Electronics plants that assemble circuit boards need somewhere to hold boards when the next machine in the line stops, and a way to feed them back later. We need a PCB magazine loader and unloader: a floor-standing machine in the line, with a built-in rack. It takes arriving boards into the rack and returns them downstream, last in, first out. Boards carry static-sensitive parts. Operators change board width by hand, without tools.

The machine stands indoors on a level factory floor between two conveyors that follow IPC-SMEMA-9851 in all but height. That means a fixed front edge, a 3 mm lead-in and a 14-pin handshake socket at each side. An emergency stop or an opened service door must stop all drives. A loaded rack must stay where it is when power fails. The line builder guards the open space above the conveyor.

| Item | Target or limit |
|---|---|
| Yearly volume | 200 machines |
| Rack | 12 boards, 20 kg in all |
| One board | up to 3 kg |
| Board length | 100 to 330 mm |
| Board width | 60 to 330 mm |
| Board thickness | 0.8 to 3.2 mm |
| Parts on the board | 10 mm above, 8 mm below |
| Edge strip free of parts | 6 mm |
| Board speed | up to 9 m/min |
| Change to the next slot | within 1 s |
| Full width change | within 4 min |
| Transfer height | 900 mm, adjustable by 15 mm up or down |
| Length, depth, height over everything, doors shut | 1150 x 950 x 1600 mm |
| Mass | 200 kg |
| Supply | 230 V single phase, 150 W; air at 4 to 6 bar |

# The design

**What the boards ask for**

Parts of 10 and 8 mm and a 3.2 mm board need 21.2 mm from one board to the next. The full rack weighs 196 N in boards. I estimate 15 kg for its moving structure, so the lift carries (20 + 15) x 9.81 = 343 N. The worst tipping case is a full rack at the widest setting.

**Decisions**

1. **The rack stands over the conveyor.** A magazine beyond the conveyor's end needs a pusher behind it to send boards out, and that pusher would lie in the path of arriving boards. Here a board runs into the rack's own lane and the rack rises to take it. A roller section under the rack and a belt section after it fit a cabinet 1000 mm long.

2. **Stub rollers run under the rack, belts after it.** A belt along the board's edge would block the ledges that must rise there. Sixteen acetal rollers a side, 16 mm in diameter, leave gaps for the 8 mm slats, with 3 mm to the roller flanges. No pitch exceeds 43 mm, so a 100 mm board always has a roller on each side of its centre. Beyond the rack nothing has to pass, so flat belts on plastic beds carry the board.
   - The axle heads and the bearings behind them sink into the rollers, which end 4.8 mm in from the board's edge. Heads in front of the rollers would reach 9.5 mm in, only 3 mm below the board, and strike parts beyond its 6 mm edge strip.
   - The screws of the belt beds and end idlers start 4 mm in, less than 8 mm below the board, so their heads are 1.5 mm high. Button or cap heads, 2.75 or 5 mm high, would pass the strip.

3. **Slots are 30 mm apart.** A ledge waits 5 mm under the rollers while a board runs in, so the board above hangs 25 mm over the lane. That leaves 3.8 mm beyond the 21.2 mm needed, for sag. Travel is 345 mm between the end slots. The rack fills from the top slot down, so the last board in hangs lowest and leaves first.

4. **A ball screw lifts the rack.** An air cylinder stops only at its ends. A toothed belt on a 20-tooth, 5 mm pulley needs 343 x 0.1 / 2π = 5.5 N m, so it needs a gearbox. With a 5 mm lead, the stepper's 0.56 N m at 600 rpm gives 0.56 x 2π x 0.9 / 0.005 = 630 N at 50 mm/s. The load turns the screw back with only 343 x 0.005 x 0.9 / 2π = 0.25 N m, against a 1 N m spring brake.

5. **The lift stands at the front only.** A second lift at the rear would have to move with the board width. Instead, the rear rack side slides on two 20 mm arms.
   - At 365 mm between rails each arm takes about 69 N at 368 mm and sags 69 x 368³ / (3 x 206000 x 7854) = 0.7 mm. Boards of 100 mm lie over the right arm, which then takes 120 N and sags 1.2 mm.
   - Tipping about the lift shafts is 44 (boards) + 16 (rear side) + 14 (screw offset) + about 8 (arms, carriage) = 82 N m. Over bushes 80 mm apart, two a side, that is 510 N each. The off-centre screw adds about 130 N sideways, 530 N in all; they are rated 882 N.
   - A full rack stands at the top of its travel, with the bushes 496 mm up the 592 mm shafts. At 20 mm diameter these tilt 41000 x (592² - 3 x 496 x 96) / (3 x 206000 x 7854 x 592) = 0.003 rad there. Less their bow of 0.3 mm, the front slats lean 0.6 mm at board height. The slats stand 1 mm outside the board's edge. With 16 mm shafts they would lean 1.5 mm, into the lane. Lead-ins on the slats turn a board's corner past them.

6. **The lift hangs from the deck.** The screw's fixed bearing is at the top, close to the motor. The base has 2 mm of end float and oversize holes, because it stands on a welded beam. The lower bearing is pressed on the screw and slides in the base, so it takes no axial load.

7. **Each section has its own width drive.** A handwheel turns a Tr16 x 4 screw, and a toothed belt turns its twin at the rail's other end. One screw at one end would leave the far end of a 500 mm rail to drag. The rear rack side follows through guides on its posts, at any lift height. The price is two settings for each change of board.

8. **In each section one hexagon shaft drives both sides.** One pulley is fixed on it and the other slides with the rail. A 3 kg board skidding at an assumed friction of 0.3 drags with 8.8 N.
   - Rollers: one radian moves the board 16 mm, so 0.14 N m is needed; the motor is rated 0.27 N m.
   - Belts: no blade holds the board here, but its weight drags the belt on the bed. At the same friction and 15.75 mm a radian, that is again 0.14 N m against 0.27 N m.

9. **Two air-driven blades stop the board.** A 16 mm bore gives 80 N at 4 bar. The nose reaches 1 mm below the board, so thin boards cannot slip under. Spring-return valves draw the blades back when power fails.

10. **Static drains to the frame.** Rollers are static-dissipative acetal, conveyor belts are antistatic, and slats and bars have a conductive conversion coat. Frame, deck, console, doors and panels each have an earth wire. Walls, rear cover, lift and moving rails have none, so their path through screws and bearings is to be measured.

11. **Stopping is wired, not programmed.** The stop button and both door switches act on a two-channel safety relay. It cuts the mains to the drive supply, and the feed to brake and valves.

**Making 200 a year**

- Frame: S235 tube 40 x 40 x 2.5, sawn, drilled, welded and powder coated.
- Skins, doors, console: DC01 sheet, laser cut, and folded where they need edges.
- Deck: 10 mm aluminium 5052, laser cut. The motor's and spacers' seats are cut in one holding, which keeps screw and motor in line.
- Walls, carriers, lift plates: aluminium 6061, cut from bar or plate and machined. Bearing seats that must agree are bored in one holding.
- Slats: laser-cut 6061 combs with routed lead-ins.
- Belt rails: an own 6063 extrusion, 400 x 0.508 = 203 m a year. One section holds lip, slot and mounting face.
- Rollers, idlers, pulleys: turned.
- Bought: motors, screws, bushes, bearings, cylinders, controls, sensors, tower light, feet and castors.

**Cables and tubes**

The electrical panel stands behind the right door. Console wiring rises through two deck grommets. Tubes and the lead for the moving roller rail hang in a loop from an arm below the deck, clear of the rack.

**Assembly and service**

1. Weld and coat the frame; fit feet and castors.
2. Build the lift with its base loose, then bolt on both rack sides without top bars.
3. Fit the wired panel, then the deck. Tighten the lift base last, so that the shafts hang plumb, and fit the lift motor.
4. Fit front wall, width shafts and moving rails.
5. Fit rollers and cords before the hexagon shafts, then the rear wall.
6. Fit belt rails, belts and top bars, then conveyor motors, console and rear cover.
7. Hang doors, wire and pipe, close panels, then test: the drives start only with both doors shut.

A conveyor belt slips on from the side, as its pulley lies outside the loop. A spare drive cord is welded round the hexagon shaft in place.

**Check against the brief**

| Target | Verdict |
|---|---|
| 200 a year | Met: the belt rail's die is the only forming tool made for this machine |
| 12 boards, 20 kg | Met: 343 N against 630 N at the screw, 530 N against 882 N at a bush |
| 3 kg board | Friction takes 0.14 of 0.27 N m; other losses and the cords' grip to be tested |
| Board length | Met: a 100 mm board rests on two ledges a side; a 330 mm one ends 69 mm short of the entry sensor |
| Board width | Met: rails open from 50 to 365 mm |
| Board thickness | To be tested at 0.8 mm: the belt rail's lip starts 0.4 mm above the belt, so it guides only the upper half of that edge |
| Parts 10 and 8 mm | To be tested: the loaded rear rack side hangs about 2 mm low, out of 3.8 mm to spare, and thin, wide boards sag too |
| 6 mm edge strip | Not yet shown: less than 8 mm below the board, the rollers end 4.8 mm in, the ledges 5 mm and the belt section's screw heads 4 + 1.5 = 5.5 mm. Side play of 0.3 mm makes that 5.8 mm at the heads and, with the slats' lean, 5 + 0.6 + 0.3 = 5.9 mm at the front ledges. Tolerances must be added up before release, and ledges or heads shortened if they pass 6 mm. The rollers' treads overhang their bearings by 5 mm and are to be tested for flex and wear |
| 9 m/min | Met by the drive: 90 rpm at the roller shaft |
| Slot change in 1 s | 30 / 50 = 0.6 s plus ramps; to be tested |
| Width change in 4 min | 68 turns on each handwheel; to be tested |
| 900 mm, 15 mm either way | Met: castors hang 21 mm clear of the floor, and the feet's stems stand 26 mm above the threaded beams |
| Envelope | Met: about 1040 x 822 x 1413 mm, grip folded out, 1428 mm high on raised feet |
| 200 kg | The pieces add up to about 170 kg, more than the 150 kg first estimated; to be weighed |
| 150 W | Missed at peak: motors take 4 A x 24 V = 96 W, controls about 25 W and the PLC 21 W. With supplies of about 0.9 efficiency that is 121 / 0.9 + 21 = 155 W. Motor currents, or how many motors run at once, must come down before release; total to be tested |
| Air | Met: at 4 bar a blade pushes with 80 N and draws back with about 63 N, while a skidding board leans on the blades with only 8.8 N |
| SMEMA interfaces | Met: fixed front rail, 3 mm lead-ins, two 14-pin sockets |
| Stop and power failure | Circuit and brake provided, to be tested; the blades do not stop but draw back 10 mm, which misses the brief. Before release stop valves on the cylinders' ports must shut when their feed is cut and hold the blades where they are, as air left in the tubes would drive a moving blade on; they trap air in the cylinders, which then needs venting before service. Their type, feed, venting and room have to be worked out: the front cylinder lies only 1 mm under the console's top |

The model does not yet have the stop valves that are due on the cylinders' ports before release.

Weak spots I accept:

- Nothing senses a hand at the open rack; the line's guarding must cover it.
- One 2 mm cord a side turns all sixteen rollers, so they must stop as soon as a board reaches the blades.
- The lift has no encoder, only two end switches.
- Only wipers seal the lift's nut and bushes.

design.py (build123d, millimetres) builds the pieces and their assembly, and ends with product, the parts list, where each made piece names the folder of its shop programs. Its other words: bodies: what moves as one, the first standing still; joins: how the copies of a body hold; joints: a tree, each at 0 in the pose drawn; stops: copies that meet at the end of a range; loops: pins that close a linkage; couples: gears, screws, belts and cables; cables: drawn only; order: each copy with the way it comes from, and how far; show: about six seconds of the product at work; carries: the load of its use; yearly: how many are made in a year; spec: the ratings, loads, sizes and flows of such a product; drives: what moves each axis; tools: tool points with their payload. Part 1 of 4:

FILE: design.py
"""PCB rack loader / unloader: a lifting twelve-slot magazine over a roller conveyor, then a belt conveyor.

X runs along the board flow, Y from the console to the rear. A size named ..._V is measured
outward from the edge of the board, so that it holds for the front rail and the rear rail alike.
"""
import math
from collections import defaultdict
from contextlib import contextmanager

from build123d import *


RIGHT, LEFT, REAR, FRONT, UP, DOWN = (1, 0, 0), (-1, 0, 0), (0, 1, 0), (0, -1, 0), (0, 0, 1), (0, 0, -1)
BOTH = (-1, 1)
ORIGIN = [(0, 0, 0)]
STANDS, HANGS = (Align.CENTER, Align.CENTER, Align.MIN), (Align.CENTER, Align.CENTER, Align.MAX)
PITCH = {3: 0.5, 4: 0.7, 5: 0.8, 6: 1, 8: 1.25, 10: 1.5, 12: 1, 16: 2, 22: 1.5}  # M12 and M22 are fine threads
CLEAR = {3: 3.4, 4: 4.5, 5: 5.5, 6: 6.6, 8: 9, 10: 11, 16: 17.5}
LEAD_IN, SEAT_GRIP, BUSH_GRIP = 0.5, 0.01, 0.02  # seats of bearings and ball bushes are N7
BEARINGS = {"608": (8, 22, 7), "625": (5, 16, 5), "6000": (10, 26, 8), "6200": (10, 30, 9), "F6802": (15, 24, 5), "106": (6, 10, 3), "686": (6, 13, 5)}
WASHERS = {"Washer M4": (4.3, 9, 0.8), "Washer M10": (10.5, 20, 2), "Large washer": (8.4, 24, 2)}


def on_circle(d, *angles):
    return [(d / 2 * math.cos(math.radians(a)), d / 2 * math.sin(math.radians(a))) for a in angles]


# Cabinet
HALF, DEPTH = 500, 750
SKIN = 1.5
PAN_Z, PAN_T = 80, 2  # floor clearance
DECK_Z, DECK_T, DECK_FRONT = 765, 10, 1.5
DECK_TOP = DECK_Z + DECK_T
DECK_MID = DECK_Z + DECK_T / 2
TUBE, TUBE_WALL, TUBE_R = 40, 2.5, 4
FRAME_X, FRAME_FRONT, FRAME_REAR, FRAME_Z = HALF - SKIN, 23.7, DEPTH - SKIN, PAN_Z + PAN_T
DECK_X = FRAME_X - 1  # console and rear cover pass over the deck and the rear wall with 1 to spare each side
RIVET_HOLE, RIVET_HEAD = 6.1, 0.5  # rivet nuts M4; the panels lie on their heads
POST_X, POST_YS = FRAME_X - RIVET_HEAD - TUBE / 2, (FRAME_FRONT + TUBE / 2, FRAME_REAR - RIVET_HEAD - TUBE / 2)
FRAME_MID = sum(POST_YS) / 2
TUBE_ZS = (FRAME_Z + TUBE / 2, DECK_Z - TUBE / 2)
LONG_RAIL, SIDE_RAIL = 2 * POST_X - TUBE, POST_YS[1] - POST_YS[0] - TUBE
BEAM_W, BEAM_T, BEAM_YS = 100, 12, (160, 640)
BEAM_TOP = FRAME_Z + BEAM_T
FOOT_X, CASTOR_X, FOOT_SHIFT, FOOT_WASHER = 410, 310, -22, 3
LUG_SIZE = (30, 20, 8)  # under the side rails
DECK_SCREW_YS = (230, 440, 650)
DECK_SCREWS = [(s * POST_X, y) for s in BOTH for y in DECK_SCREW_YS]
SIDE_SCREW_Y, SIDE_SCREW_Z = 176, 415
REAR_SCREW_XS = (-350, 0, 350)
VENT_L, VENT_W, VENT_PITCH, VENT_ZS = 60, 5, (80, 15), (220, 620)
MAINS_AT, AIR_AT, SMEMA_AT, PLUG_AT = (243, 145), (690, 172), (685, 700), (251, 500)  # y, z on the side panel
BULKHEAD_HOLE, SNAP_HOLE = 16.3, 12.7  # M16 gland and union; snap-in plug and bushes
SMEMA_FLANGE, SMEMA_T, SMEMA_D, SMEMA_NOSE, SMEMA_TAIL, SMEMA_HOLE = 36.5, 2.4, 23.8, 10.7, 14, 27  # IPC-SMEMA-9851: CPC shell 17, thread 15/16-20
SMEMA_SCREWS = [(x * 14.3, y * 14.3) for x in BOTH for y in BOTH]
RATING_AT, RATING_SIZE, RATING_T = (64, 693), (76, 54), 0.5
DECK_WINDOW_W, DECK_WINDOW_YS = 400, (209, 684)
GROMMET_ATS, GROMMET_D = ((60, 130), (280, 130)), 40
TOWER_WAY_X, TOWER_WAY_D = 400, 18

# Doors
DOOR_T, DOOR_Y, DOOR_W, DOOR_DEEP = 1.2, 2, 497, 17
DOOR_ZS, DOOR_SWING = (FRAME_Z + 1.6, DECK_Z - 2.4), 195  # between two washers; it folds back against the side panel
PIVOT_INSET, PIVOT_HOLE, PIVOT_L = 9, 6.3, 5
PIVOT_X, PIVOT_Y = FRAME_X - PIVOT_INSET, DOOR_Y + PIVOT_INSET
PULL_X, PULL_Z, PULL_SIZE, PULL_CUT = 58, 413, (42, 120), (36, 112)
MAGNET_X, MAGNET_D, SWITCH_SCREW_XS, SWITCH_H, SWITCH_T = 40, 16, (88, 112), 16, 12
MAGNET_Y, SWITCH_X = FRAME_FRONT - RIVET_HEAD, sum(SWITCH_SCREW_XS) / 2
MAGNET_H = MAGNET_Y - DOOR_Y - DOOR_T

# Console and rear housing
BROW_Z, CONSOLE_TOP, CREASE_Y, CONSOLE_DEEP = 865, 922, 110, 195
SLOPE = math.atan2(CONSOLE_TOP - BROW_Z, CREASE_Y)
DESK = Plane((0, CREASE_Y / 2, (BROW_Z + CONSOLE_TOP) / 2), RIGHT, (0, -math.sin(SLOPE), math.cos(SLOPE)))
SCREEN_SIZE, SCREEN_CUT, SCREEN_DEEP = (138, 86), (131, 79), 30
SELECTOR_X, START_X, STOP_X, BUTTON_HOLE = -315, 315, 400, 22.3  # IEC 60947-5-1, 22 mm
SADDLE_ATS = [(x, -25) for x in (-217, 112, 262)]
CONSOLE_SCREW_Y = 110
REST, FOOT_L, REST_L, REST_XS, REST_SCREW = 10, 180, 260, (-290, 86, 350), 100  # bars that carry the console
REST_Z = CONSOLE_TOP - SKIN - REST / 2
REST_SCREW_XS = [x + s * REST_SCREW for x in REST_XS for s in BOTH]
HOUSING_Y, HOUSING_TOP = 690, 901.5
TOWER_AT, TOWER_D, POLE_D, POLE_H, TOWER_BASE_H, TIER_H = (446, 720), 50, 18, 222, 113, 56
TOWER_FOOT, TOWER_SCREWS = 5, on_circle(46, 270, 30, 150)  # the first goes into the rear wall

# Conveyors
BOARD_Z, EDGE_Y = 900, 232
GAP, GAP_MIN, GAP_MAX = 190, 50, 365
WALL_T, PLATE_V = 12, 25
BACK_V = PLATE_V + WALL_T
WALL_Y, WALL_TOP = EDGE_Y - PLATE_V, 925
SPAN = HOUSING_Y - WALL_Y
WALL_SCREW_XS = (-430, 20, 220, 420)
DOWEL_XS, DOWEL_D, DOWEL_L, DOWEL_IN = (-390, 380), 6, 20, 12  # pressed into the front wall
DOWEL_REAM, DOWEL_HOLE, DOWEL_SLOT = DOWEL_D - 0.02, DOWEL_D + 0.05, 9  # the deck has a hole and a slot for them
SHAFT_D, SHAFT_Z, SHAFT_SEAT = 20, 850, 6  # shafting is ground g6, a push fit in its H7 seats
SCREW_Z, SCREW_D, SCREW_LEAD, SCREW_END = 803, 16, 4, 36
SCREW_XS = {"rack": (-452.5, -15), "exit": (452.5, 55)}  # the handwheel's screw first
HEX_XS = {"rack": -252, "exit": 135}
ALL_SCREW_XS = SCREW_XS["rack"] + SCREW_XS["exit"]
PLATE_XS, PLATE_Z, EXIT_TOP = {"rack": (-FRAME_X, 10), "exit": (14, FRAME_X)}, 825, 915
HEX_AF, HEX_PLAY, HEX_Y, JOURNAL_D, HEX_NOSE = 10, 0.15, 177, 8, 13
HEX_JOURNAL, END_FLOAT = JOURNAL_D - 0.02, 0.3  # shafts and screws are push fits in their 608 bearings
FLAT, FLAT_L = 0.5, 17  # for the set screws of the width drives
HEX_L, HEX_SHOULDER = HOUSING_Y + BEARINGS["608"][2] - HEX_Y, HOUSING_Y - END_FLOAT - HEX_Y
CARRIER_W, CARRIER_ZS = 48, (782, 876)
CARRIER_SCREWS = ((-18, 17), (18, -17))  # about the shaft
BUSH_D, BUSH_L = 32, 42  # LM20UU
NUT_D, NUT_L, NUT_FLANGE, NUT_SCREW_X = 24, 30, 8, 18
COLLAR_D, COLLAR_L, HEX_COLLAR = 32, 14, (12, 28, 12)  # DIN 705 A20, and a plain collar
TOOTHED_D, TOOTHED_FLANGE, TOOTHED_W, TOOTHED_HUB = 30.7, 36, 13, 8  # HTD 5M, 20 teeth
TOOTHED_BELTS, TOOTHED_T = {"rack": "Toothed belt 980", "exit": "Toothed belt 900"}, 1.7  # each 5 longer than its pulleys need
TENSIONER_REACH, TENSIONER_Z, TENSIONER_SLOT, TENSIONER_SPACER = 50, 814, 21, (10.2, 16, 3)  # 5 up or down takes up 3 to 8 of belt
TENSIONER_XS = {section: min(xs) + TENSIONER_REACH for section, xs in SCREW_XS.items()}
WHEEL_D, WHEEL_Y, WHEEL_H, WHEEL_DISH = 56, -3, 36, 9
WHEEL_SHAFT_D, WHEEL_SHAFT_YS = 10, (-24, 169)
BRACKET_T, BRACKET_W, BRACKET_H, BRACKET_SPAN, BRACKET_FOOT, BRACKET_SCREW = 2, 46, 44, 54, 46, 38
NEMA17 = [(x * 15.5, y * 15.5) for x in BOTH for y in BOTH]
NEMA23 = [(x * 23.57, y * 23.57) for x in BOTH for y in BOTH]
SLEEVE_D, HUB_SHOULDER, PULLEY_SCREW_V = 15.01, 17.5, 12  # k5 in two F6802 bearings
FLANGE_D, FLANGE_T = 26, 1.1  # of those bearings; one flange lies on each face of the plate
CLIP_V, CLIP_T, CLIP_GROOVE, CLIP_SLOT = BACK_V + FLANGE_T + 0.1, 1, 14.3, 1.1  # DIN 471 15 x 1

# Roller section
RACK_X = -224
# No pitch is over 43, so that boards from 90 long run level; slats and posts pass between the rollers
ROLLER_XS = [RACK_X + x for x in (-265, -231, -197, -163, -129, -95, -73, -39, -17, 17, 39, 73, 95, 129, 172, 215)]
DRIVEN_ROLLER = 7  # this one and the next share the belt from the pulley
ROLLER_D, ROLLER_FLANGE, ROLLER_BODY, ROLLER_VS, ROLLER_BORE = 16, 20, 17, (-4.8, 24.8), 8.5
ROLLER_FLANGE_VS, ROLLER_SEAT, TREAD_SEAT = (0.3, 1.3, 3), (9.94, 3.2), (12.94, 10)  # the tread's bore also takes the axle's head
ENTRY_FLANGE, ENTRY_FLANGE_VS = 28, (ROLLER_FLANGE_VS[0], 3.3, 5)  # lead-in of 3 at the infeed, IPC-SMEMA-9851
ROLLER_Z = BOARD_Z - ROLLER_D / 2
CORD_D, GROOVE_W, GROOVE_VS, ROLLER_GROOVE = 2, 2, (17.5, 22), 13
CORD_PULLEY_D, CORD_PULLEY_GROOVE, CORD_PULLEY_V = 32, 28, 8
BLADE_X, BLADE_Z, BLADE_T, BLADE_VS, BLADE_NOSE, BLADE_STROKE = -83, 905, 8, (-5, 22.5), (6, 6, 3), 10
CYLINDER_W, CYLINDER_L, CYLINDER_SCREWS, CYLINDER_PORTS = 29, 45, ((-9, 9), (9, -9)), (6, 39)

TUBE_ARM_XS, TUBE_ARM_Z, TUBE_ARM_W, TUBE_ARM_T, TUBE_ARM_SCREW_ZS = (-100, 10), 732, 20, 6, (835, 860)

# Belt section
RAIL_XS, RAIL_V, RAIL_Z, LIP_V, LIP_Z = (14, 522), 4, 872, 0.3, BOARD_Z + 0.4
FLARE, FLARE_L = 3, 12  # lead-in at both ends of the lip, IPC-SMEMA-9851
RAIL_L, RAIL_MID = RAIL_XS[1] - RAIL_XS[0], sum(RAIL_XS) / 2
RAIL_SCREW_XS, RAIL_SCREW_Z, CAP_SCREW_V, CAP_T = (-170, 0, 170), 904, 15, 3
SLOT_W, SLOT_LIP, SLOT_ROOM = 6.2, 3, (6.2, 11.4)  # slot 6
RAIL_GROOVE_ZS = (875, 879, 906, 910)
BELT_T, BELT_VS = 1.5, (-4, 2)
IDLER_D, IDLER_BORE, IDLER_RIM, IDLER_VS, IDLER_SEAT_V, TRACK_W = 20, 13, 1, (-5.2, 3.2), 1, 6.4
SPACER_DS, SPACER_STEP = (5.2, 8.4, 12), 0.5
IDLER_Z = BOARD_Z - BELT_T - IDLER_D / 2
END_IDLER_XS = (RAIL_XS[0] + 12, RAIL_XS[1] - 12)
WRAP_ATS = [(HEX_XS["exit"] + x, SHAFT_Z + z) for x, z in ((-24, 16), (27, -10))]  # the lower run clears the collars of both width shafts
BELT_PULLEY_D, BELT_PULLEY_HUB = 30, 22
BED_L, BED_T, BED_H, BED_TOP = 454, 8, 16, BOARD_Z - BELT_T

# Rack
BAR_XS, BAR_W, BAR_T, BAR_V, BAR_GROOVE = (-190, 164), 25, 12, 7.5, 2  # the bars end short of the area sensor
RACK_TOP, RACK_Z = 1110, 505
SLAT_XS, RACK_POST_XS, RACK_POST_D = (-180, -112, -56, 0, 56, 112), (-146, 154), 14
SLAT_T, SLAT_PLAY, SLAT_W, LEDGE_V, LEDGE_H = 8, 0.4, 13, -5, 6
SLAT_LEAD, SLAT_LEAD_ANGLE, SLAT_LEAD_R, SLAT_LEAD_ZS = 2.5, 30, 3.5, (4.5, 19.5)  # lead-ins with round run-outs, above each ledge
SLAT_Z = RACK_Z + BAR_T - BAR_GROOVE
SLAT_L = RACK_TOP - BAR_T + BAR_GROOVE - SLAT_Z
SLOTS, SLOT_PITCH, TOP_LEDGE = 12, 30, 1030
LEDGE_ZS = [TOP_LEDGE - k * SLOT_PITCH for k in range(SLOTS)]
LIFT_WORK = (BOARD_Z - 5 - LEDGE_ZS[0], BOARD_Z + 10 - LEDGE_ZS[-1])  # from the empty rack to the full one
LIFT_SWITCHES, LIFT_RANGE = ([end + s * over for s, end in zip(BOTH, LIFT_WORK)] for over in (5, 10))
GUIDE_W, GUIDE_H, GUIDE_V, GUIDE_SCREW_X = 30, 30, -4, 9
GUIDE_SLOT, STEADY_BORE = (16, 14.25), 15.5  # the rear posts are held across the flow only; the front ones run free
BOARD_L, BOARD_T, BOARD_ZS = 239, 1.6, LEDGE_ZS[4::-1]
BOARD_X = BLADE_X - BLADE_T / 2 - 1 - BOARD_L / 2

# Lift
ARM_X, ARM_Z, ARM_SEAT, ARM_END = 84, 474, 18, 640
BAR_SCREW_X = 14  # each side of an arm
SLIDER_W, SLIDER_Z = 44, 452
TIE_SIZE = (200, 30, 6)
CARRIAGE_W, CARRIAGE_Z = 280, 325
CARRIAGE_YS = (EDGE_Y - BAR_V - BAR_W / 2, EDGE_Y - BAR_V + BAR_W / 2)
BLOCK_AXIS, BLOCK_L, BLOCK_ZS = 21, 50, (355, 435)  # SC20UU
BLOCK_SCREWS = [(x * 20, y * 20) for x in BOTH for y in BOTH]
LIFT_SHAFT_X, LIFT_SHAFT_Y, LIFT_SEAT = 110, CARRIAGE_YS[0] - BLOCK_AXIS, 8
BALL_X, BALL_Y, BALL_LEAD, BALL_L = 45, 150, 5, 590  # x from the middle of the rack
BALL_NUT_D, BALL_NUT_SCREWS = 28, on_circle(38, 0, 45, 135, 180, 225, 315)  # SFU1605
NUT_BLOCK_W, NUT_BLOCK_ZS, NUT_BLOCK_SCREW_X = 56, (380, 410), 17
LIFT_PLATE_W, LIFT_PLATE_YS, LIFT_PLATE_T = 270, (120, 208), 15
BASE_TOP = BEAM_TOP + LIFT_PLATE_T
SUPPORT_D, SUPPORT_PILOT, SUPPORT_FLANGE = 36, 17, 10  # FK12
SUPPORT_SCREWS = on_circle(44, 45, 135, 225, 315)
HEAD_TOP = BASE_TOP + BALL_L + SUPPORT_PILOT
HEAD_Z = HEAD_TOP - LIFT_PLATE_T
LIFT_BOLTS = [(s * 115, 140) for s in BOTH]
HANGER_D, SPIGOT_SEAT, SPIGOT_D, SPIGOT_L, SPIGOT_DEPTH = 20, 14, 13.96, 4, 4.5  # the spacers centre the head under the motor
LIFT_PILOT, PILOT_SEAT = 38.1, 38.12  # NEMA 23 pilot, and its register in the deck
BASE_FLOAT, BASE_HOLE = 2, 11  # shafts and screw end clear of the base, which finds its own place on the welded beam
BALL_END, BALL_END_D = 51, 10  # the driven end lies above the thread
FREE_END, FREE_END_D, THREAD_CHAMFER = 11, 10.01, 0.8  # k5 in the 6000 bearing, whose outer ring floats in an H7 bore of the base
FREE_CLIP_Z, FREE_CLIP_GROOVE = -BEARINGS["6000"][2] - CLIP_SLOT, 9.6  # DIN 471 10 x 1; from the screw's shoulder
KEY_W, KEY_L, KEYWAY_FLOOR, KEYWAY_TOP = 3, 10, 3.2, 6.4  # DIN 6885 A 3 x 3; radii
KEY_Z = BALL_L + BALL_END - 1 - KEY_L / 2

SENSOR_XS, SENSOR_Z, SENSOR_REACH, SENSOR_WAY_Z = (-486, -132, -43, 486), 845, 50, 790  # entry, rack, rack's exit, belt's end
ANGLE_T, ANGLE_W, ANGLE_FOOT, ANGLE_SCREWS = 3, 22, 38, (20, 31)
SENSOR_NOSE, SENSOR_TAIL = 20, 30
FLAG_W, FLAG_T, FLAG_GAP, FLAG_SCREW_ZS = 20, 3, 2, (345, 405)
LIMIT_X, LIMIT_Y, LIMIT_ZS = -45, CARRIAGE_YS[0] - FLAG_T - FLAG_GAP - SENSOR_NOSE, (BASE_TOP + SENSOR_REACH, HEAD_Z - SENSOR_REACH)
CURTAIN_X, CURTAIN_SIZE, CURTAIN_FOOT, CURTAIN_SCREW = -52, (16, 12, 135), 4, 14

# Electrical panel; places are x, z
PANEL_XS, PANEL_Y, PANEL_T, PANEL_FLANGE = (20, 440), 178, 2, 26
PANEL_SCREWS = [(x, PANEL_Y - 15) for x in (110, 320)]
PANEL_FLOAT, PANEL_SLOT = 1.5, 10  # it stands on the welded beam; its top flange floats under the deck on two shoulder screws
PANEL_TOP = DECK_Z - PANEL_FLOAT
STRIP_X, STRIP_L, STRIP_SCREW = 230, 380, 175
DIN_Z, DUCT_ZS, DUCT = 560, (440, 680), 40
DUCT_PITCH, DUCT_SLOTS = 20, 18
BREAKER_X, PLC_X, TERMINALS_X = 62, 138, 307
WAY_PITCH, WAY_COUNTS = 5.2, {"mains": 4, "drivers": 4, "screen": 2, "tower": 5, "switched": 5, "sensors": 17, "earth": 5}
WAYS = [use for use, count in WAY_COUNTS.items() for _ in range(count)]
SUPPLY_AT, SUPPLY_SCREW = (140, 330), 85
CONTROL_SUPPLY_X, DRIVE_SUPPLY_X, SAFETY_X = 62, 140, 215
DRIVER_ATS, DRIVER_SCREW = [(x, 330) for x in (270, 325, 380)], 56
PCB_AT, PCB_SIZE, PCB_T, PCB_LIFT = (110, 190), (110, 70), 1.6, 10
PCB_SCREWS = [(x * 50, y * 30) for x in BOTH for y in BOTH]
PCB_PLUGS = {  # J1 to J10
    "24 V in": (-38, 28), "panel": (-26, 28), "sensors": (-14, 28), "stop": (-12, -28), "left door": (6, -28),
    "right door": (24, -28), "safety relay": (-33, -28), "upstream": (22, 28), "downstream": (38, 28), "PLC": (4, 28),
}
VALVES_AT, VALVES_SCREW = (260, 190), 32
REGULATOR_AT, REGULATOR_SCREW = (370, 200), 28
CLINCH = {3: (4.2, 6.3, 1.5), 4: (5.4, 7.9, 2)}  # hole, body, height
STANDOFF_HOLE, TIE_HOLE, TIE_AT = 4.2, 7, (30, 490)

# Earth points
TAG_L, TAG_T, STUD_FLANGE = 16, 0.8, 1
EARTH_AT, PAN_EARTH_AT, DECK_EARTH_AT, DESK_EARTH_AT = (390, 495), (400, 88), (110, 60), (-150, 0)
DOOR_EARTH_AT, SIDE_EARTH_AT, REAR_EARTH_AT = (476, 330), (100, 300), (420, 300)


# ---------------------------------------------------------------- features

def block(xs, ys, zs, mode=Mode.ADD):
    """A box between two values on each axis."""
    with Locations(tuple(sum(ends) / 2 for ends in (xs, ys, zs))):
        Box(*(abs(b - a) for a, b in (xs, ys, zs)), mode=mode)


def about(width, middle=0):
    return middle - width / 2, middle + width / 2


def mouths(points, out):
    return Locations(*[Plane(p, z_dir=out) for p in points])


def boss(points, out, d, height):
    with mouths(points, out):
        Cylinder(d / 2, height, align=STANDS)


def drilled(points, out, d, depth):
    """Holes from points on a face that looks toward out."""
    with mouths(points, out):
        Cylinder(d / 2, depth, align=HANGS, mode=Mode.SUBTRACT)


def tapped(points, out, d, depth):
    """Blind threads, with the tap drill two pitches deeper."""
    drilled(points, out, d, depth)
    drilled(points, out, round(d - PITCH[d], 1), depth + 2 * PITCH[d])


def countersunk(points, out, d, top):
    with mouths(points, out):
        Cone(d / 2, top / 2, (top - d) / 2, align=HANGS, mode=Mode.SUBTRACT)


def seat(points, out, d, depth):
    """Bored fits with a lead-in."""
    drilled(points, out, d, depth)
    countersunk(points, out, d, d + 2 * LEAD_IN)


def through_seat(points, out, d, depth):
    """Bored fits with a lead-in on both faces."""
    seat(points, out, d, depth)
    countersunk([Vector(p) - Vector(out) * depth for p in points], -Vector(out), d, d + 2 * LEAD_IN)


def bearing_seat(points, out, size, through):
    """Its shoulder touches the outer ring only."""
    _, outside, width = BEARINGS[size]
    seat(points, out, outside - SEAT_GRIP, width)
    drilled(points, out, outside - 4, through)


def half_section(points):
    """The outline of a round piece from (diameter, z) points, to revolve about Z."""
    with BuildSketch(Plane.XZ) as section:
        Polygon(*[(d / 2, z) for d, z in points], align=None)
    return section.sketch


def inner_line(points, t):
    """The line that runs t to the right of the given one."""
    line = [Vector(p) for p in points]
    normals = [(b - a).normalized().cross(Vector(UP)) for a, b in zip(line, line[1:])]
    return [p + (m + n) * (t / (1 + m.dot(n))) for p, m, n in zip(line, normals[:1] + normals, normals + normals[-1:])]


def corners(sketch, points):
    return [v for v in sketch.vertices() if any((Vector(v) - Vector(p)).length < 0.01 for p in points)]


def bent_section(plane, points, t):
    """Sheet of thickness t to the right of a line, with an inner radius of t at each bend."""
    line, inner = [Vector(p) for p in points], inner_line(points, t)
    with BuildSketch(plane) as section:
        Polygon(*inner, *line[::-1], align=None)
        for k in range(1, len(line) - 1):
            turns_right = (line[k] - line[k - 1]).cross(line[k + 1] - line[k]).Z < 0
            fillet(corners(section, [line[k]]), 2 * t if turns_right else t)
            fillet(corners(section, [inner[k]]), t if turns_right else 2 * t)
    return section.sketch


def tube_section(plane):
    with BuildSketch(plane) as section:
        RectangleRounded(TUBE, TUBE, TUBE_R)
        RectangleRounded(TUBE - 2 * TUBE_WALL, TUBE - 2 * TUBE_WALL, TUBE_R - TUBE_WALL, mode=Mode.SUBTRACT)
    return section.sketch


# ---------------------------------------------------------------- cabinet

def make_post():
    with BuildPart() as post:
        extrude(tube_section(Plane.XY), DECK_Z - FRAME_Z)
        drilled([(TUBE / 2, 0, SIDE_SCREW_Z - FRAME_Z)], RIGHT, RIVET_HOLE, TUBE_WALL)
    return post.part


def make_front_rail():
    with BuildPart() as rail:
        extrude(tube_section(Plane.YZ), LONG_RAIL / 2, both=True)
        drilled([(s * x, -TUBE / 2, 0) for s in BOTH for x in (MAGNET_X, *SWITCH_SCREW_XS)], FRONT, RIVET_HOLE, TUBE_WALL)
    return rail.part


def make_rear_rail():
    with BuildPart() as rail:
        extrude(tube_section(Plane.YZ), LONG_RAIL / 2, both=True)
        drilled([(x, TUBE / 2, 0) for x in REAR_SCREW_XS], REAR, RIVET_HOLE, TUBE_WALL)
        drilled([(TOWER_WAY_X, 0, TUBE / 2)], UP, TOWER_WAY_D, TUBE)
    return rail.part


def make_side_rail():
    with BuildPart() as rail:
        extrude(tube_section(Plane.XZ), SIDE_RAIL / 2, both=True)
        drilled([(TUBE / 2, s * SIDE_SCREW_Y, 0) for s in BOTH], RIGHT, RIVET_HOLE, TUBE_WALL)
        drilled([(0, y - FRAME_MID, TUBE / 2) for y in DECK_SCREW_YS], UP, CLEAR[5], TUBE)
    return rail.part


def make_deck_lug():
    with BuildPart() as lug:
        Box(*LUG_SIZE, align=HANGS)
        drilled(ORIGIN, UP, 5, LUG_SIZE[2])
    return lug.part


def make_floor_pan():
    with BuildPart() as pan:
        block(about(2 * FRAME_X), (DOOR_Y, FRAME_REAR), (0, PAN_T))
        fillet(pan.edges().filter_by(Axis.Z), TUBE_R)
        for x, size in ((FOOT_X, 16), (CASTOR_X, 10)):
            drilled([(s * x, y + FOOT_SHIFT, PAN_T) for s in BOTH for y in BEAM_YS], UP, CLEAR[size], PAN_T)
        drilled([(s * PIVOT_X, PIVOT_Y, PAN_T) for s in BOTH], UP, 5, PAN_T)
    return pan.part


def make_rear_beam():
    with BuildPart() as beam:
        Box(LONG_RAIL, BEAM_W, BEAM_T, align=STANDS)
        for x, size in ((FOOT_X, 16), (CASTOR_X, 10)):
            drilled([(s * x, FOOT_SHIFT, BEAM_T) for s in BOTH], UP, size, BEAM_T)
    return beam.part


def make_front_beam():
    with BuildPart() as beam:
        add(make_rear_beam())
        drilled([(RACK_X + x, y - BEAM_YS[0], BEAM_T) for x, y in LIFT_BOLTS], UP, 8, BEAM_T)
        drilled([(x, y - BEAM_YS[0], BEAM_T) for x, y in PANEL_SCREWS], UP, 5, BEAM_T)
    return beam.part


def make_deck():
    with BuildPart() as deck:
        block(about(2 * DECK_X), (DECK_FRONT, FRAME_REAR), (-DECK_T, 0))
        fillet(deck.edges().filter_by(Axis.Z), TUBE_R)
        with BuildSketch():
            with Locations((RACK_X, sum(DECK_WINDOW_YS) / 2)):
                RectangleRounded(DECK_WINDOW_W, DECK_WINDOW_YS[1] - DECK_WINDOW_YS[0], 6)
            with Locations(*GROMMET_ATS):
                Circle(GROMMET_D / 2)
            with Locations((DOWEL_XS[0], WALL_Y - WALL_T / 2)):
                Circle(DOWEL_HOLE / 2)
            with Locations((DOWEL_XS[1], WALL_Y - WALL_T / 2)):
                SlotOverall(DOWEL_SLOT, DOWEL_HOLE)
        extrude(amount=-DECK_T, mode=Mode.SUBTRACT)
        drilled(DECK_SCREWS, UP, CLEAR[5], DECK_T)
        drilled([DECK_EARTH_AT], UP, 4, DECK_T)
        drilled([(x, y, 0) for x in WALL_SCREW_XS for y in (WALL_Y - WALL_T / 2, HOUSING_Y + WALL_T / 2)], UP, CLEAR[6], DECK_T)
        drilled([(RACK_X + x, y, 0) for x, y in LIFT_BOLTS], UP, CLEAR[8], DECK_T)
        seat([(RACK_X + x, y, -DECK_T) for x, y in LIFT_BOLTS], DOWN, SPIGOT_SEAT, SPIGOT_DEPTH)
        drilled([(RACK_X + BALL_X, BALL_Y, 0)], UP, PILOT_SEAT, DECK_T)
        drilled([(RACK_X + BALL_X + x, BALL_Y + y, 0) for x, y in NEMA23], UP, 5, DECK_T)
        drilled([(x, y, 0) for x, y in PANEL_SCREWS] + [(s * PIVOT_X, PIVOT_Y, 0) for s in BOTH], UP, 5, DECK_T)
        drilled([(TOWER_WAY_X, POST_YS[1], 0)], UP, TOWER_WAY_D, DECK_T)
        for s in BOTH:
            tapped([(s * DECK_X, CONSOLE_SCREW_Y, -DECK_T / 2)], (s, 0, 0), 4, 10)
        tapped([(x, FRAME_REAR, -DECK_T / 2) for x in REAR_SCREW_XS], REAR, 4, 10)
    return deck.part


def side_screws():
    """y, z of the screws of a side panel."""
    return [(y, SIDE_SCREW_Z) for y in POST_YS] + [(FRAME_MID + s * SIDE_SCREW_Y, z) for s in BOTH for z in TUBE_ZS]


def smema_screws():
    return [(SMEMA_AT[0] + y, SMEMA_AT[1] + z) for y, z in SMEMA_SCREWS]


def make_left_panel():
    with BuildPart() as panel:
        block((FRAME_FRONT, DEPTH), (PAN_Z, DECK_Z - 1), (-SKIN, 0))
        fillet(panel.edges().filter_by(Axis.Z), 2)
        drilled(side_screws(), UP, CLEAR[4], SKIN)
        drilled([SMEMA_AT], UP, SMEMA_HOLE, SKIN)
        drilled(smema_screws(), UP, CLINCH[3][0], SKIN)
    return panel.part


def make_right_panel():
    with BuildPart() as panel:
        add(make_left_panel())
        drilled([MAINS_AT, AIR_AT], UP, BULKHEAD_HOLE, SKIN)
        drilled([PLUG_AT], UP, SNAP_HOLE, SKIN)
    return panel.part


def make_rear_panel():
    with BuildPart() as panel:
        block(about(2 * FRAME_X - 1), (PAN_Z, DECK_Z - 1), (-SKIN, 0))
        fillet(panel.edges().filter_by(Axis.Z), 2)
        drilled([(x, z) for x in REAR_SCREW_XS for z in TUBE_ZS], UP, CLEAR[4], SKIN)
        with BuildSketch():
            with Locations(*[(STRIP_X, z) for z in VENT_ZS]), GridLocations(*VENT_PITCH, 3, 5):
                SlotOverall(VENT_L, VENT_W)
        extrude(amount=-SKIN, mode=Mode.SUBTRACT)
    return panel.part


def make_rating_plate():
    with BuildPart() as plate:
        with BuildSketch():
            RectangleRounded(*RATING_SIZE, 3)
        extrude(amount=RATING_T)
    return plate.part


def make_right_door():
    """A tray with open corners; the origin is on the pivot, at floor level."""
    x0, x1, y0, y1, (z0, z1) = PIVOT_INSET - DOOR_W, PIVOT_INSET, -PIVOT_INSET, DOOR_DEEP - PIVOT_INSET, DOOR_ZS
    relief = 2.5 * DOOR_T
    with BuildPart() as door:
        extrude(bent_section(Plane.XY.offset(z0 + relief), [(x1, y1), (x1, y0), (x0, y0), (x0, y1)], DOOR_T), z1 - z0 - 2 * relief, dir=UP)
        extrude(bent_section(Plane.YZ.offset(x0 + relief), [(y1, z0), (y0, z0), (y0, z1), (y1, z1)], DOOR_T), DOOR_W - 2 * relief, dir=RIGHT)
        drilled([(0, 0, z1)], UP, PIVOT_HOLE, z1 - z0)
        block(about(PULL_CUT[0], PULL_X - PIVOT_X), (y0, y0 + DOOR_T), about(PULL_CUT[1], PULL_Z), Mode.SUBTRACT)
    return door.part


def make_left_door():
    with BuildPart() as door:
        add(make_right_door())
        mirror(about=Plane.YZ, mode=Mode.REPLACE)
    return door.part


CONSOLE_LINE = [(0, DECK_Z), (0, BROW_Z), (CREASE_Y, CONSOLE_TOP), (CONSOLE_DEEP, CONSOLE_TOP)]
CURTAIN_WAY = (CURTAIN_X, CONSOLE_DEEP - 18, CONSOLE_TOP)


def make_console():
    with BuildPart() as console:
        extrude(bent_section(Plane.YZ, CONSOLE_LINE, SKIN), HALF, both=True)
        with BuildSketch(DESK):
            Rectangle(*SCREEN_CUT)
            with Locations((SELECTOR_X, 0), (START_X, 0), (STOP_X, 0)):
                Circle(BUTTON_HOLE / 2)
            with Locations(*SADDLE_ATS):
                Circle(CLEAR[4] / 2)
        extrude(amount=-SKIN, mode=Mode.SUBTRACT)
        drilled([(xs[0], 0, SCREW_Z) for xs in SCREW_XS.values()], FRONT, SNAP_HOLE, SKIN)
        drilled([CURTAIN_WAY], UP, 7, SKIN)
    return console.part


def make_console_end():
    outline = inner_line(CONSOLE_LINE, SKIN)
    with BuildPart() as end:
        with BuildSketch() as face:
            Polygon((CONSOLE_DEEP, DECK_Z), *outline[::-1], align=None)
            fillet(corners(face, outline[1:3]), SKIN)
        extrude(amount=-SKIN)
        drilled([(CONSOLE_SCREW_Y, DECK_MID)], UP, CLEAR[4], SKIN)
    return end.part


def make_console_foot():
    with BuildPart() as foot:
        Box(REST, FOOT_L, REST, align=STANDS)
    return foot.part


def make_console_rest():
    with BuildPart() as rest:
        Box(REST_L, REST, REST, align=STANDS)
        drilled([(s * REST_SCREW, 0) for s in BOTH], DOWN, CLEAR[4], REST)
    return rest.part


def make_rear_cover():
    relief = 2.5 * SKIN
    with BuildPart() as cover:
        ends = [(-HALF, DECK_Z), (-HALF, HOUSING_TOP), (HALF, HOUSING_TOP), (HALF, DECK_Z)]
        extrude(bent_section(Plane.XZ.offset(-HOUSING_Y), ends, SKIN), DEPTH - HOUSING_Y - relief, dir=REAR)
        extrude(bent_section(Plane.YZ, [(HOUSING_Y, HOUSING_TOP), (DEPTH, HOUSING_TOP), (DEPTH, DECK_Z)], SKIN), HALF - relief, both=True)
        for s in BOTH:
            block((s * FRAME_X, s * HALF), (DEPTH - relief, DEPTH), (DECK_Z, HOUSING_TOP - 2 * relief))
            drilled([(s * HALF, HOUSING_Y + WALL_T / 2, SHAFT_Z)], (s, 0, 0), CLEAR[4], SKIN)
        drilled([(x, DEPTH, DECK_MID) for x in REAR_SCREW_XS], REAR, CLEAR[4], SKIN)
        drilled([(*TOWER_AT, HOUSING_TOP)], UP, POLE_D, SKIN)
        drilled([(TOWER_AT[0] + x, TOWER_AT[1] + y, HOUSING_TOP) for x, y in TOWER_SCREWS], UP, CLEAR[4], SKIN)
    return cover.part


def panel_threads():
    """x, z of the M4 clinch nuts in the electrical panel, by what they hold."""
    pair = lambda at, dx, dz: [(at[0] + s * dx, at[1] + s * dz) for s in BOTH]
    return {
        "rail": pair((STRIP_X, DIN_Z), STRIP_SCREW, 0),
        "supply": pair(SUPPLY_AT, SUPPLY_SCREW, 0),
        "ducts": [p for z in DUCT_ZS for p in pair((STRIP_X, z), STRIP_SCREW, 0)],
        "drivers": [p for at in DRIVER_ATS for p in pair(at, 0, DRIVER_SCREW)],
        "air": pair(VALVES_AT, VALVES_SCREW, 0) + pair(REGULATOR_AT, REGULATOR_SCREW, 0),
    }


def make_electrical_panel():
    back, toe = PANEL_Y + PANEL_T, PANEL_Y + PANEL_T - PANEL_FLANGE
    on_face = lambda points: [(x, PANEL_Y, z) for x, z in points]
    with BuildPart() as panel:
        line = [(toe, PANEL_TOP), (back, PANEL_TOP), (back, BEAM_TOP), (toe, BEAM_TOP)]
        extrude(bent_section(Plane.YZ.offset(PANEL_XS[0]), line, PANEL_T), PANEL_XS[1] - PANEL_XS[0], dir=RIGHT)
        drilled([(x, y, BEAM_TOP) for x, y in PANEL_SCREWS], DOWN, CLEAR[5], PANEL_T)
        with BuildSketch(Plane.XY.offset(PANEL_TOP)):
            with Locations(*PANEL_SCREWS):
                SlotOverall(PANEL_SLOT, PIVOT_HOLE)
        extrude(amount=-PANEL_T, mode=Mode.SUBTRACT)
        drilled(on_face(sum(panel_threads().values(), [])), FRONT, CLINCH[4][0], PANEL_T)
        drilled(on_face((PCB_AT[0] + x, PCB_AT[1] + z) for x, z in PCB_SCREWS), FRONT, STANDOFF_HOLE, PANEL_T)
        drilled(on_face([TIE_AT]), FRONT, TIE_HOLE, PANEL_T)
    return panel.part


def make_stop_board():
    with BuildPart() as board:
        Box(*PCB_SIZE, PCB_T, align=STANDS)
        drilled(PCB_SCREWS, DOWN, 3.2, PCB_T)
    return board.part


# ---------------------------------------------------------------- conveyors
# Walls and rail plates: the face toward the boards lies on y = 0, x and z are the machine's.

def on_wall(xs, z):
    return [(x, 0, z) for x in xs]


def guide_screw_xs():
    return [RACK_X + x + s * GUIDE_SCREW_X for x in RACK_POST_XS for s in BOTH]


def pulley_seat(section, out):
    through_seat(on_wall([HEX_XS[section]], SHAFT_Z), out, BEARINGS["F6802"][1] - SEAT_GRIP, WALL_T)


def roller_section_holes(side):
    out = (0, -side, 0)
    drilled(on_wall(ROLLER_XS, ROLLER_Z), out, 5, WALL_T)
    pulley_seat("rack", out)
    drilled(on_wall(guide_screw_xs(), SHAFT_Z), out, CLEAR[4], WALL_T)
    drilled([(BLADE_X + x, 0, BLADE_Z + z) for x, z in CYLINDER_SCREWS], out, 3, WALL_T)
    drilled(on_wall([BLADE_X], BLADE_Z), out, 13, WALL_T)
    tapped([(CURTAIN_X + s * CURTAIN_SCREW, side * WALL_T / 2, WALL_TOP) for s in BOTH], UP, 4, 10)


def belt_section_holes(side):
    out = (0, -side, 0)
    pulley_seat("exit", out)
    drilled([(x, 0, z) for x, z in WRAP_ATS], out, 5, WALL_T)
    drilled(on_wall([RAIL_MID + x for x in RAIL_SCREW_XS], RAIL_SCREW_Z), out, CLEAR[5], WALL_T)


def width_drive_holes(side):
    out = (0, -side, 0)
    seat(on_wall(ALL_SCREW_XS, SHAFT_Z), out, SHAFT_D, SHAFT_SEAT)
    drilled(on_wall(ALL_SCREW_XS, SHAFT_Z), out, CLEAR[8], WALL_T)
    bearing_seat(on_wall(ALL_SCREW_XS, SCREW_Z), out, "608", WALL_T)
    tapped([(x, side * WALL_T / 2, DECK_TOP) for x in WALL_SCREW_XS], DOWN, 6, 14)


def carrier_holes(section):
    drilled(on_wall(SCREW_XS[section], SHAFT_Z), FRONT, SHAFT_D + 3, WALL_T)
    drilled([(x + dx, 0, SHAFT_Z + dz) for x in SCREW_XS[section] for dx, dz in CARRIER_SCREWS], FRONT, 5, WALL_T)


def make_front_wall():
    with BuildPart() as wall:
        block(about(2 * FRAME_X), (-WALL_T, 0), (DECK_TOP, WALL_TOP))
        roller_section_holes(-1)
        belt_section_holes(-1)
        width_drive_holes(-1)
        drilled([(x, 0, SHAFT_Z + s * BRACKET_SCREW) for x in HEX_XS.values() for s in BOTH], REAR, 4, WALL_T)
        drilled([(x, 0, SENSOR_Z - drop) for x in SENSOR_XS for drop in ANGLE_SCREWS], REAR, 4, WALL_T)
        drilled(on_wall(REST_SCREW_XS, REST_Z), REAR, 4, WALL_T)
        drilled(on_wall(SENSOR_XS, SENSOR_WAY_Z), REAR, CLEAR[8], WALL_T)
        drilled([(x, -WALL_T / 2, DECK_TOP) for x in DOWEL_XS], DOWN, DOWEL_REAM, DOWEL_IN + 2)
    return wall.part


def make_rear_wall():
    with BuildPart() as wall:
        block(about(2 * DECK_X), (0, WALL_T), (DECK_TOP, HOUSING_TOP - SKIN))
        chamfer(wall.edges().filter_by(Axis.Y).group_by(Axis.Z)[-1], 2 * SKIN)  # clears the cover's bends
        width_drive_holes(1)
        tapped([(TOWER_AT[0], TOWER_AT[1] + TOWER_SCREWS[0][1] - HOUSING_Y, HOUSING_TOP - SKIN)], UP, 4, 12)
        bearing_seat(on_wall(HEX_XS.values(), SHAFT_Z), FRONT, "608", WALL_T)
        with BuildSketch(Plane.XZ):
            with Locations(*[(x, TENSIONER_Z) for x in TENSIONER_XS.values()]):
                SlotOverall(TENSIONER_SLOT, CLEAR[10], rotation=90)
        extrude(amount=-WALL_T, mode=Mode.SUBTRACT)
        for s in BOTH:
            tapped([(s * DECK_X, WALL_T / 2, SHAFT_Z)], (s, 0, 0), 4, 10)
    return wall.part


def make_roller_rail_plate():
    with BuildPart() as plate:
        block(PLATE_XS["rack"], (0, WALL_T), (PLATE_Z, WALL_TOP))
        roller_section_holes(1)
        carrier_holes("rack")
        drilled([(TUBE_ARM_XS[0], 0, z) for z in TUBE_ARM_SCREW_ZS], FRONT, 4, WALL_T)
    return plate.part


def make_tube_arm():
    """The tubes and the lead of the moving rail are tied along it, and hang from its tip, clear of the rack."""
    (stem, tip), half = TUBE_ARM_XS, TUBE_ARM_W / 2
    with BuildPart() as arm:
        block(about(TUBE_ARM_W, stem), (TUBE_ARM_Z, TUBE_ARM_SCREW_ZS[1] + half), (0, TUBE_ARM_T))
        block((stem - half, tip + half), about(TUBE_ARM_W, TUBE_ARM_Z), (0, TUBE_ARM_T))
        fillet(arm.edges().filter_by(Axis.Z), 5)
        drilled([(stem, z) for z in TUBE_ARM_SCREW_ZS], DOWN, CLEAR[4], TUBE_ARM_T)
        drilled([(stem, DECK_TOP), (stem, TUBE_ARM_Z), (tip, TUBE_ARM_Z)], DOWN, TIE_HOLE, TUBE_ARM_T)
    return arm.part


def make_belt_rail_plate():
    with BuildPart() as plate:
        block(PLATE_XS["exit"], (0, WALL_T), (PLATE_Z, EXIT_TOP))
        belt_section_holes(1)
        carrier_holes("exit")
    return plate.part


def make_rail_carrier():
    """The origin is on the width shaft, in the face that meets the rail plate."""
    nut = SCREW_Z - SHAFT_Z
    with BuildPart() as carrier:
        block(about(CARRIER_W), [z - SHAFT_Z for z in CARRIER_ZS], (-BUSH_L, 0))
        fillet(carrier.edges().filter_by(Axis.Z), 3)
        seat(ORIGIN, UP, BUSH_D - BUSH_GRIP, BUSH_L)
        seat([(0, nut)], UP, NUT_D, BUSH_L)
        drilled(CARRIER_SCREWS, UP, CLEAR[5], BUSH_L)
        tapped([(s * NUT_SCREW_X, nut) for s in BOTH], UP, 5, 14)
    return carrier.part


def tapped_shaft(d, length, thread, depth, ends=2):
    with BuildPart() as shaft:
        Cylinder(d / 2, length, align=STANDS)
        chamfer(shaft.edges().filter_by(GeomType.CIRCLE), LEAD_IN)
        for point, out in (((0, 0, length), UP), ((0, 0, 0), DOWN))[:ends]:
            tapped([point], out, thread, depth)
    return shaft.part


def make_width_shaft():
    return tapped_shaft(SHAFT_D, SPAN + 2 * SHAFT_SEAT, 8, 18)


def make_handwheel_shaft():
    length = WHEEL_SHAFT_YS[1] - WHEEL_SHAFT_YS[0]
    with BuildPart() as shaft:
        Cylinder(WHEEL_SHAFT_D / 2, length, align=STANDS)
        chamfer(shaft.edges().filter_by(GeomType.CIRCLE), LEAD_IN)
        for ends in ((0, FLAT_L), (length - FLAT_L, length)):
            block(about(WHEEL_SHAFT_D), (WHEEL_SHAFT_D / 2 - FLAT, WHEEL_SHAFT_D), ends, Mode.SUBTRACT)
    return shaft.part


def hexagon(across_flats, z=0):
    with BuildSketch(Plane.XY.offset(z)) as section:
        RegularPolygon(across_flats / 2, 6, major_radius=False)
    return section.sketch


def make_hexagon_shaft():
    with BuildPart() as shaft:
        Cylinder(HEX_JOURNAL / 2, HEX_L, align=STANDS)
        chamfer(shaft.edges().filter_by(GeomType.CIRCLE), LEAD_IN)
        extrude(hexagon(HEX_AF, HEX_NOSE), HEX_SHOULDER - HEX_NOSE)
    return shaft.part


# Rollers, idlers and pulleys: z is the distance outward from the board's edge.
SLEEVE_V, SLEEVE_END = PLATE_V - FLANGE_T, CLIP_V + 2.8
SLEEVE = [(HUB_SHOULDER, SLEEVE_V - 0.5), (HUB_SHOULDER, SLEEVE_V), (SLEEVE_D, SLEEVE_V), (SLEEVE_D, SLEEVE_END - LEAD_IN), (SLEEVE_D - 2 * LEAD_IN, SLEEVE_END)]
CLIP_VS = (CLIP_V, CLIP_V + CLIP_SLOT)
TRACK_VS = about(TRACK_W, sum(BELT_VS) / 2)


def groove(floor, rim, ends):
    return [(rim, ends[0]), (floor, ends[0]), (floor, ends[1]), (rim, ends[1])]


def drive_pulley(outline):
    """A pulley whose sleeve is held in two bearings between a shoulder and a circlip, and whose bore slides on the hexagon shaft."""
    face, hub = outline[0][1], outline[-1][0]
    with BuildPart() as pulley:
        revolve(half_section([(0, face), *outline, (hub, SLEEVE[0][1]), *SLEEVE[:3], *groove(CLIP_GROOVE, SLEEVE_D, CLIP_VS), *SLEEVE[3:], (0, SLEEVE_END)]), Axis.Z)
        extrude(hexagon(HEX_AF + HEX_PLAY, face), SLEEVE_END - face, mode=Mode.SUBTRACT)
        drilled([(0, hub / 2, PULLEY_SCREW_V)], REAR, 3, hub / 2)
    return pulley.part


def make_roller_pulley():
    return drive_pulley([(CORD_PULLEY_D, CORD_PULLEY_V), *groove(CORD_PULLEY_GROOVE, CORD_PULLEY_D, about(GROOVE_W, GROOVE_VS[0]))])


def make_belt_pulley():
    rim = BELT_PULLEY_D + 2 * IDLER_RIM
    return drive_pulley([(rim, IDLER_VS[0]), *groove(BELT_PULLEY_D, rim, TRACK_VS), (rim, IDLER_VS[1]), (BELT_PULLEY_HUB, IDLER_VS[1])])

def flanged_roller(flange, flange_vs):
    root, crest, back = flange_vs
    tread = [(ROLLER_D, ROLLER_VS[0]), (ROLLER_D, root), (flange, crest), (flange, back), (ROLLER_BODY, back)]
    grooves = [p for v in GROOVE_VS for p in groove(ROLLER_GROOVE, ROLLER_BODY, about(GROOVE_W, v))]
    with BuildPart() as roller:
        revolve(half_section([(ROLLER_BORE, ROLLER_VS[0]), *tread, *grooves, (ROLLER_BODY, ROLLER_VS[1]), (ROLLER_BORE, ROLLER_VS[1])]), Axis.Z)
        seat([(0, 0, ROLLER_VS[1])], UP, *ROLLER_SEAT)  # a ball bearing takes the pull of the cords; the rail keeps it in
        seat([(0, 0, ROLLER_VS[0])], DOWN, *TREAD_SEAT)  # a 686 bearing at its floor carries the board; the axle's head, sunk in before it, meets its inner ring only
    return roller.part


def make_roller():
    return flanged_roller(ROLLER_FLANGE, ROLLER_FLANGE_VS)


def make_entry_roller():
    """The first on each rail: its taller cone steers an arriving board into the lane."""
    return flanged_roller(ENTRY_FLANGE, ENTRY_FLANGE_VS)


def make_idler():
    rim, bore = IDLER_D + 2 * IDLER_RIM, BEARINGS["625"][1] - SEAT_GRIP
    with BuildPart() as idler:
        revolve(half_section([(IDLER_BORE, IDLER_VS[0]), (rim, IDLER_VS[0]), *groove(IDLER_D, rim, TRACK_VS), (rim, IDLER_VS[1]), (IDLER_BORE, IDLER_VS[1])]), Axis.Z)
        seat([(0, 0, IDLER_VS[0])], DOWN, bore, IDLER_SEAT_V - IDLER_VS[0])
    return idler.part


def make_idler_spacer():
    """Its wide end bridges the rail's slot; its step touches the inner ring only."""
    bore, step, wide = SPACER_DS
    with BuildPart() as spacer:
        Cylinder(step / 2, SPACER_STEP, align=STANDS)
        boss([(0, 0, SPACER_STEP)], UP, wide, RAIL_V - IDLER_SEAT_V - SPACER_STEP)
        Hole(bore / 2)
    return spacer.part


def belt_rail_section():
    """Across: outward from the board's edge; up: from the board plane."""
    with BuildSketch() as section:
        low, lip, top = RAIL_Z - BOARD_Z, LIP_Z - BOARD_Z, EXIT_TOP - BOARD_Z
        Polygon((RAIL_V, low), (PLATE_V, low), (PLATE_V, top), (LIP_V + 2, top), (LIP_V, top - 2), (LIP_V, lip), (RAIL_V, lip), align=None)
        with Locations((RAIL_V + SLOT_LIP / 2, IDLER_Z - BOARD_Z)):
            Rectangle(SLOT_LIP, SLOT_W, mode=Mode.SUBTRACT)
        with Locations((RAIL_V + SLOT_LIP + SLOT_ROOM[0] / 2, IDLER_Z - BOARD_Z)):
            Rectangle(*SLOT_ROOM, mode=Mode.SUBTRACT)
        with Locations(*[(LIP_V if z > BOARD_Z else RAIL_V, z - BOARD_Z) for z in RAIL_GROOVE_ZS]):
            Rectangle(2, 2, mode=Mode.SUBTRACT)
    return section.sketch


def make_belt_rail():
    height = RAIL_SCREW_Z - BOARD_Z
    with BuildPart() as rail:
        extrude(Plane.YZ * belt_rail_section(), RAIL_L / 2, both=True)
        with BuildSketch():
            Polygon((RAIL_L / 2 - FLARE_L, LIP_V), (RAIL_L / 2, LIP_V), (RAIL_L / 2, LIP_V + FLARE), align=None)
            mirror(about=Plane.YZ)
        extrude(amount=EXIT_TOP - BOARD_Z, dir=UP, mode=Mode.SUBTRACT)
        tapped([(x, PLATE_V, height) for x in RAIL_SCREW_XS], REAR, 5, 11)
        for s in BOTH:
            tapped([(s * RAIL_L / 2, CAP_SCREW_V, height)], (s, 0, 0), 4, 10)
    return rail.part


def make_rail_cap():
    with BuildPart() as cap:
        block(about(CAP_T), (RAIL_V, PLATE_V), (RAIL_Z - BOARD_Z, EXIT_TOP - BOARD_Z))
        fillet(cap.edges().filter_by(Axis.X), 2)
        drilled([(CAP_T / 2, CAP_SCREW_V, RAIL_SCREW_Z - BOARD_Z)], RIGHT, CLEAR[4], CAP_T)
    return cap.part


def make_belt_bed():
    with BuildPart() as bed:
        block(about(BED_L), (RAIL_V - BED_T, RAIL_V), (BED_TOP - BED_H - BOARD_Z, BED_TOP - BOARD_Z))
        drilled([(x, RAIL_V, IDLER_Z - BOARD_Z) for x in RAIL_SCREW_XS], REAR, CLEAR[5], BED_T)
    return bed.part


def make_blade():
    """The origin is on the piston rod's axis, over the board's edge; the nose hangs below the board."""
    (tip, root), (nose, drop, slope), half = BLADE_VS, BLADE_NOSE, BLADE_T / 2
    with BuildPart() as blade:
        with BuildSketch(Plane.YZ) as outline:
            Polygon((tip, -drop), (tip + nose, -drop), (tip + nose + slope, -half), (root, -half), (root, half), (tip, half), align=None)
            fillet(corners(outline, [(tip + nose + slope, -half)]), 3.5)
        extrude(amount=half, both=True)
        drilled([(0, root, 0)], REAR, CLEAR[4], root - tip)
    return blade.part


def make_motor_bracket():
    leg = BRACKET_SPAN / 2
    line = [(-BRACKET_FOOT, BRACKET_T), (-leg, BRACKET_T), (-leg, BRACKET_H), (leg, BRACKET_H), (leg, BRACKET_T), (BRACKET_FOOT, BRACKET_T)]
    with BuildPart() as bracket:
        extrude(bent_section(Plane.YZ, line, BRACKET_T), BRACKET_W / 2, both=True)
        drilled([(0, 0, BRACKET_H)], UP, 22.3, BRACKET_T)  # NEMA 17 pilot
        drilled([(x, y, BRACKET_H) for x, y in NEMA17], UP, CLEAR[3], BRACKET_T)
        drilled([(0, s * BRACKET_SCREW, BRACKET_T) for s in BOTH], UP, CLEAR[4], BRACKET_T)
    return bracket.part


def make_sensor_bracket():
    with BuildPart() as bracket:
        extrude(bent_section(Plane.YZ, [(0, -ANGLE_FOOT), (0, 0), (SENSOR_REACH + ANGLE_W / 2, 0)], ANGLE_T), ANGLE_W / 2, both=True)
        drilled([(0, SENSOR_REACH)], UP, 12, ANGLE_T)
        drilled([(0, 0, -drop) for drop in ANGLE_SCREWS], FRONT, CLEAR[4], ANGLE_T)
    return bracket.part


# ---------------------------------------------------------------- rack and lift

UPRIGHT_XS = (*SLAT_XS, *RACK_POST_XS)
BAR_SCREW_XS = [s * ARM_X + t * BAR_SCREW_X for s in BOTH for t in BOTH]
BAR_SINK = 4.5


def make_top_bar():
    """The outer face lies on z = 0; grooves and seats in the other face locate slats and posts."""
    with BuildPart() as bar:
        block(BAR_XS, about(BAR_W), (0, BAR_T))
        with Locations(*[(x, 0, BAR_T) for x in SLAT_XS]):
            Box(SLAT_T + SLAT_PLAY, BAR_W, BAR_GROOVE, align=HANGS, mode=Mode.SUBTRACT)
        drilled([(x, 0, BAR_T) for x in RACK_POST_XS], UP, RACK_POST_D + 0.2, BAR_GROOVE)
        drilled([(x, 0) for x in UPRIGHT_XS], DOWN, CLEAR[4], BAR_T)
        drilled([(x, 0) for x in UPRIGHT_XS], DOWN, 7.5, BAR_SINK)
    return bar.part


def make_bottom_bar():
    with BuildPart() as bar:
        add(make_top_bar())
        drilled([(x, 0) for x in BAR_SCREW_XS], DOWN, CLEAR[5], BAR_T)
    return bar.part


def slat_comb():
    """Its twelve ledges reach 5 under the edge of the board."""
    with BuildPart() as comb:
        with BuildSketch(Plane.YZ):
            Rectangle(SLAT_W, SLAT_L, align=(Align.CENTER, Align.MIN))
            with Locations(*[(0, z - SLAT_Z) for z in LEDGE_ZS]):
                RectangleRounded(BAR_V - LEDGE_V, LEDGE_H, 1, align=(Align.MAX, Align.MAX))
        extrude(amount=SLAT_T / 2, both=True)
    return comb.part


def make_slat():
    """Lead-ins turn the corner of a board past it. Slats and bars have a conductive conversion coat, and drain a board's charge to the lift."""
    low, high = SLAT_LEAD_ZS
    with BuildPart() as slat:
        add(slat_comb())
        with BuildSketch(Plane.XZ.offset(SLAT_W / 2)):
            with Locations(*[(s * (SLAT_T / 2 - SLAT_LEAD + SLAT_LEAD_R), z - SLAT_Z + (low + high) / 2) for s in BOTH for z in LEDGE_ZS]):
                SlotCenterToCenter(high - low, 2 * SLAT_LEAD_R, rotation=90)
        extrude(amount=-SLAT_LEAD_R / 2, taper=90 - SLAT_LEAD_ANGLE, mode=Mode.SUBTRACT)
        tapped(ORIGIN, DOWN, 4, 12)
        tapped([(0, 0, SLAT_L)], UP, 4, 12)
    return slat.part


def make_rack_post():
    return tapped_shaft(RACK_POST_D, SLAT_L, 4, 12)


def guide_block():
    with BuildPart() as guide:
        block(about(GUIDE_W), (GUIDE_V, PLATE_V), about(GUIDE_H))
        fillet(guide.edges().filter_by(Axis.Z).group_by(Axis.Y)[0], 6)
        tapped([(s * GUIDE_SCREW_X, PLATE_V, 0) for s in BOTH], REAR, 4, 10)
    return guide.part


def make_post_guide():
    """On the moving rail: it sets the rear rack side across the flow, and leaves it free along the flow."""
    with BuildPart() as guide:
        add(guide_block())
        with BuildSketch():
            with Locations((0, BAR_V)):
                SlotOverall(*GUIDE_SLOT)
        extrude(amount=GUIDE_H / 2, both=True, mode=Mode.SUBTRACT)
        chamfer([edge for face in guide.faces().filter_by(Axis.Z) for wire in face.inner_wires() for edge in wire.edges()], LEAD_IN)
    return guide.part


def make_post_steady():
    """On the front wall: the lift alone guides the front rack side, and its posts touch here only when they are pushed."""
    with BuildPart() as steady:
        add(guide_block())
        through_seat([(0, BAR_V, GUIDE_H / 2)], UP, STEADY_BORE, GUIDE_H)
    return steady.part
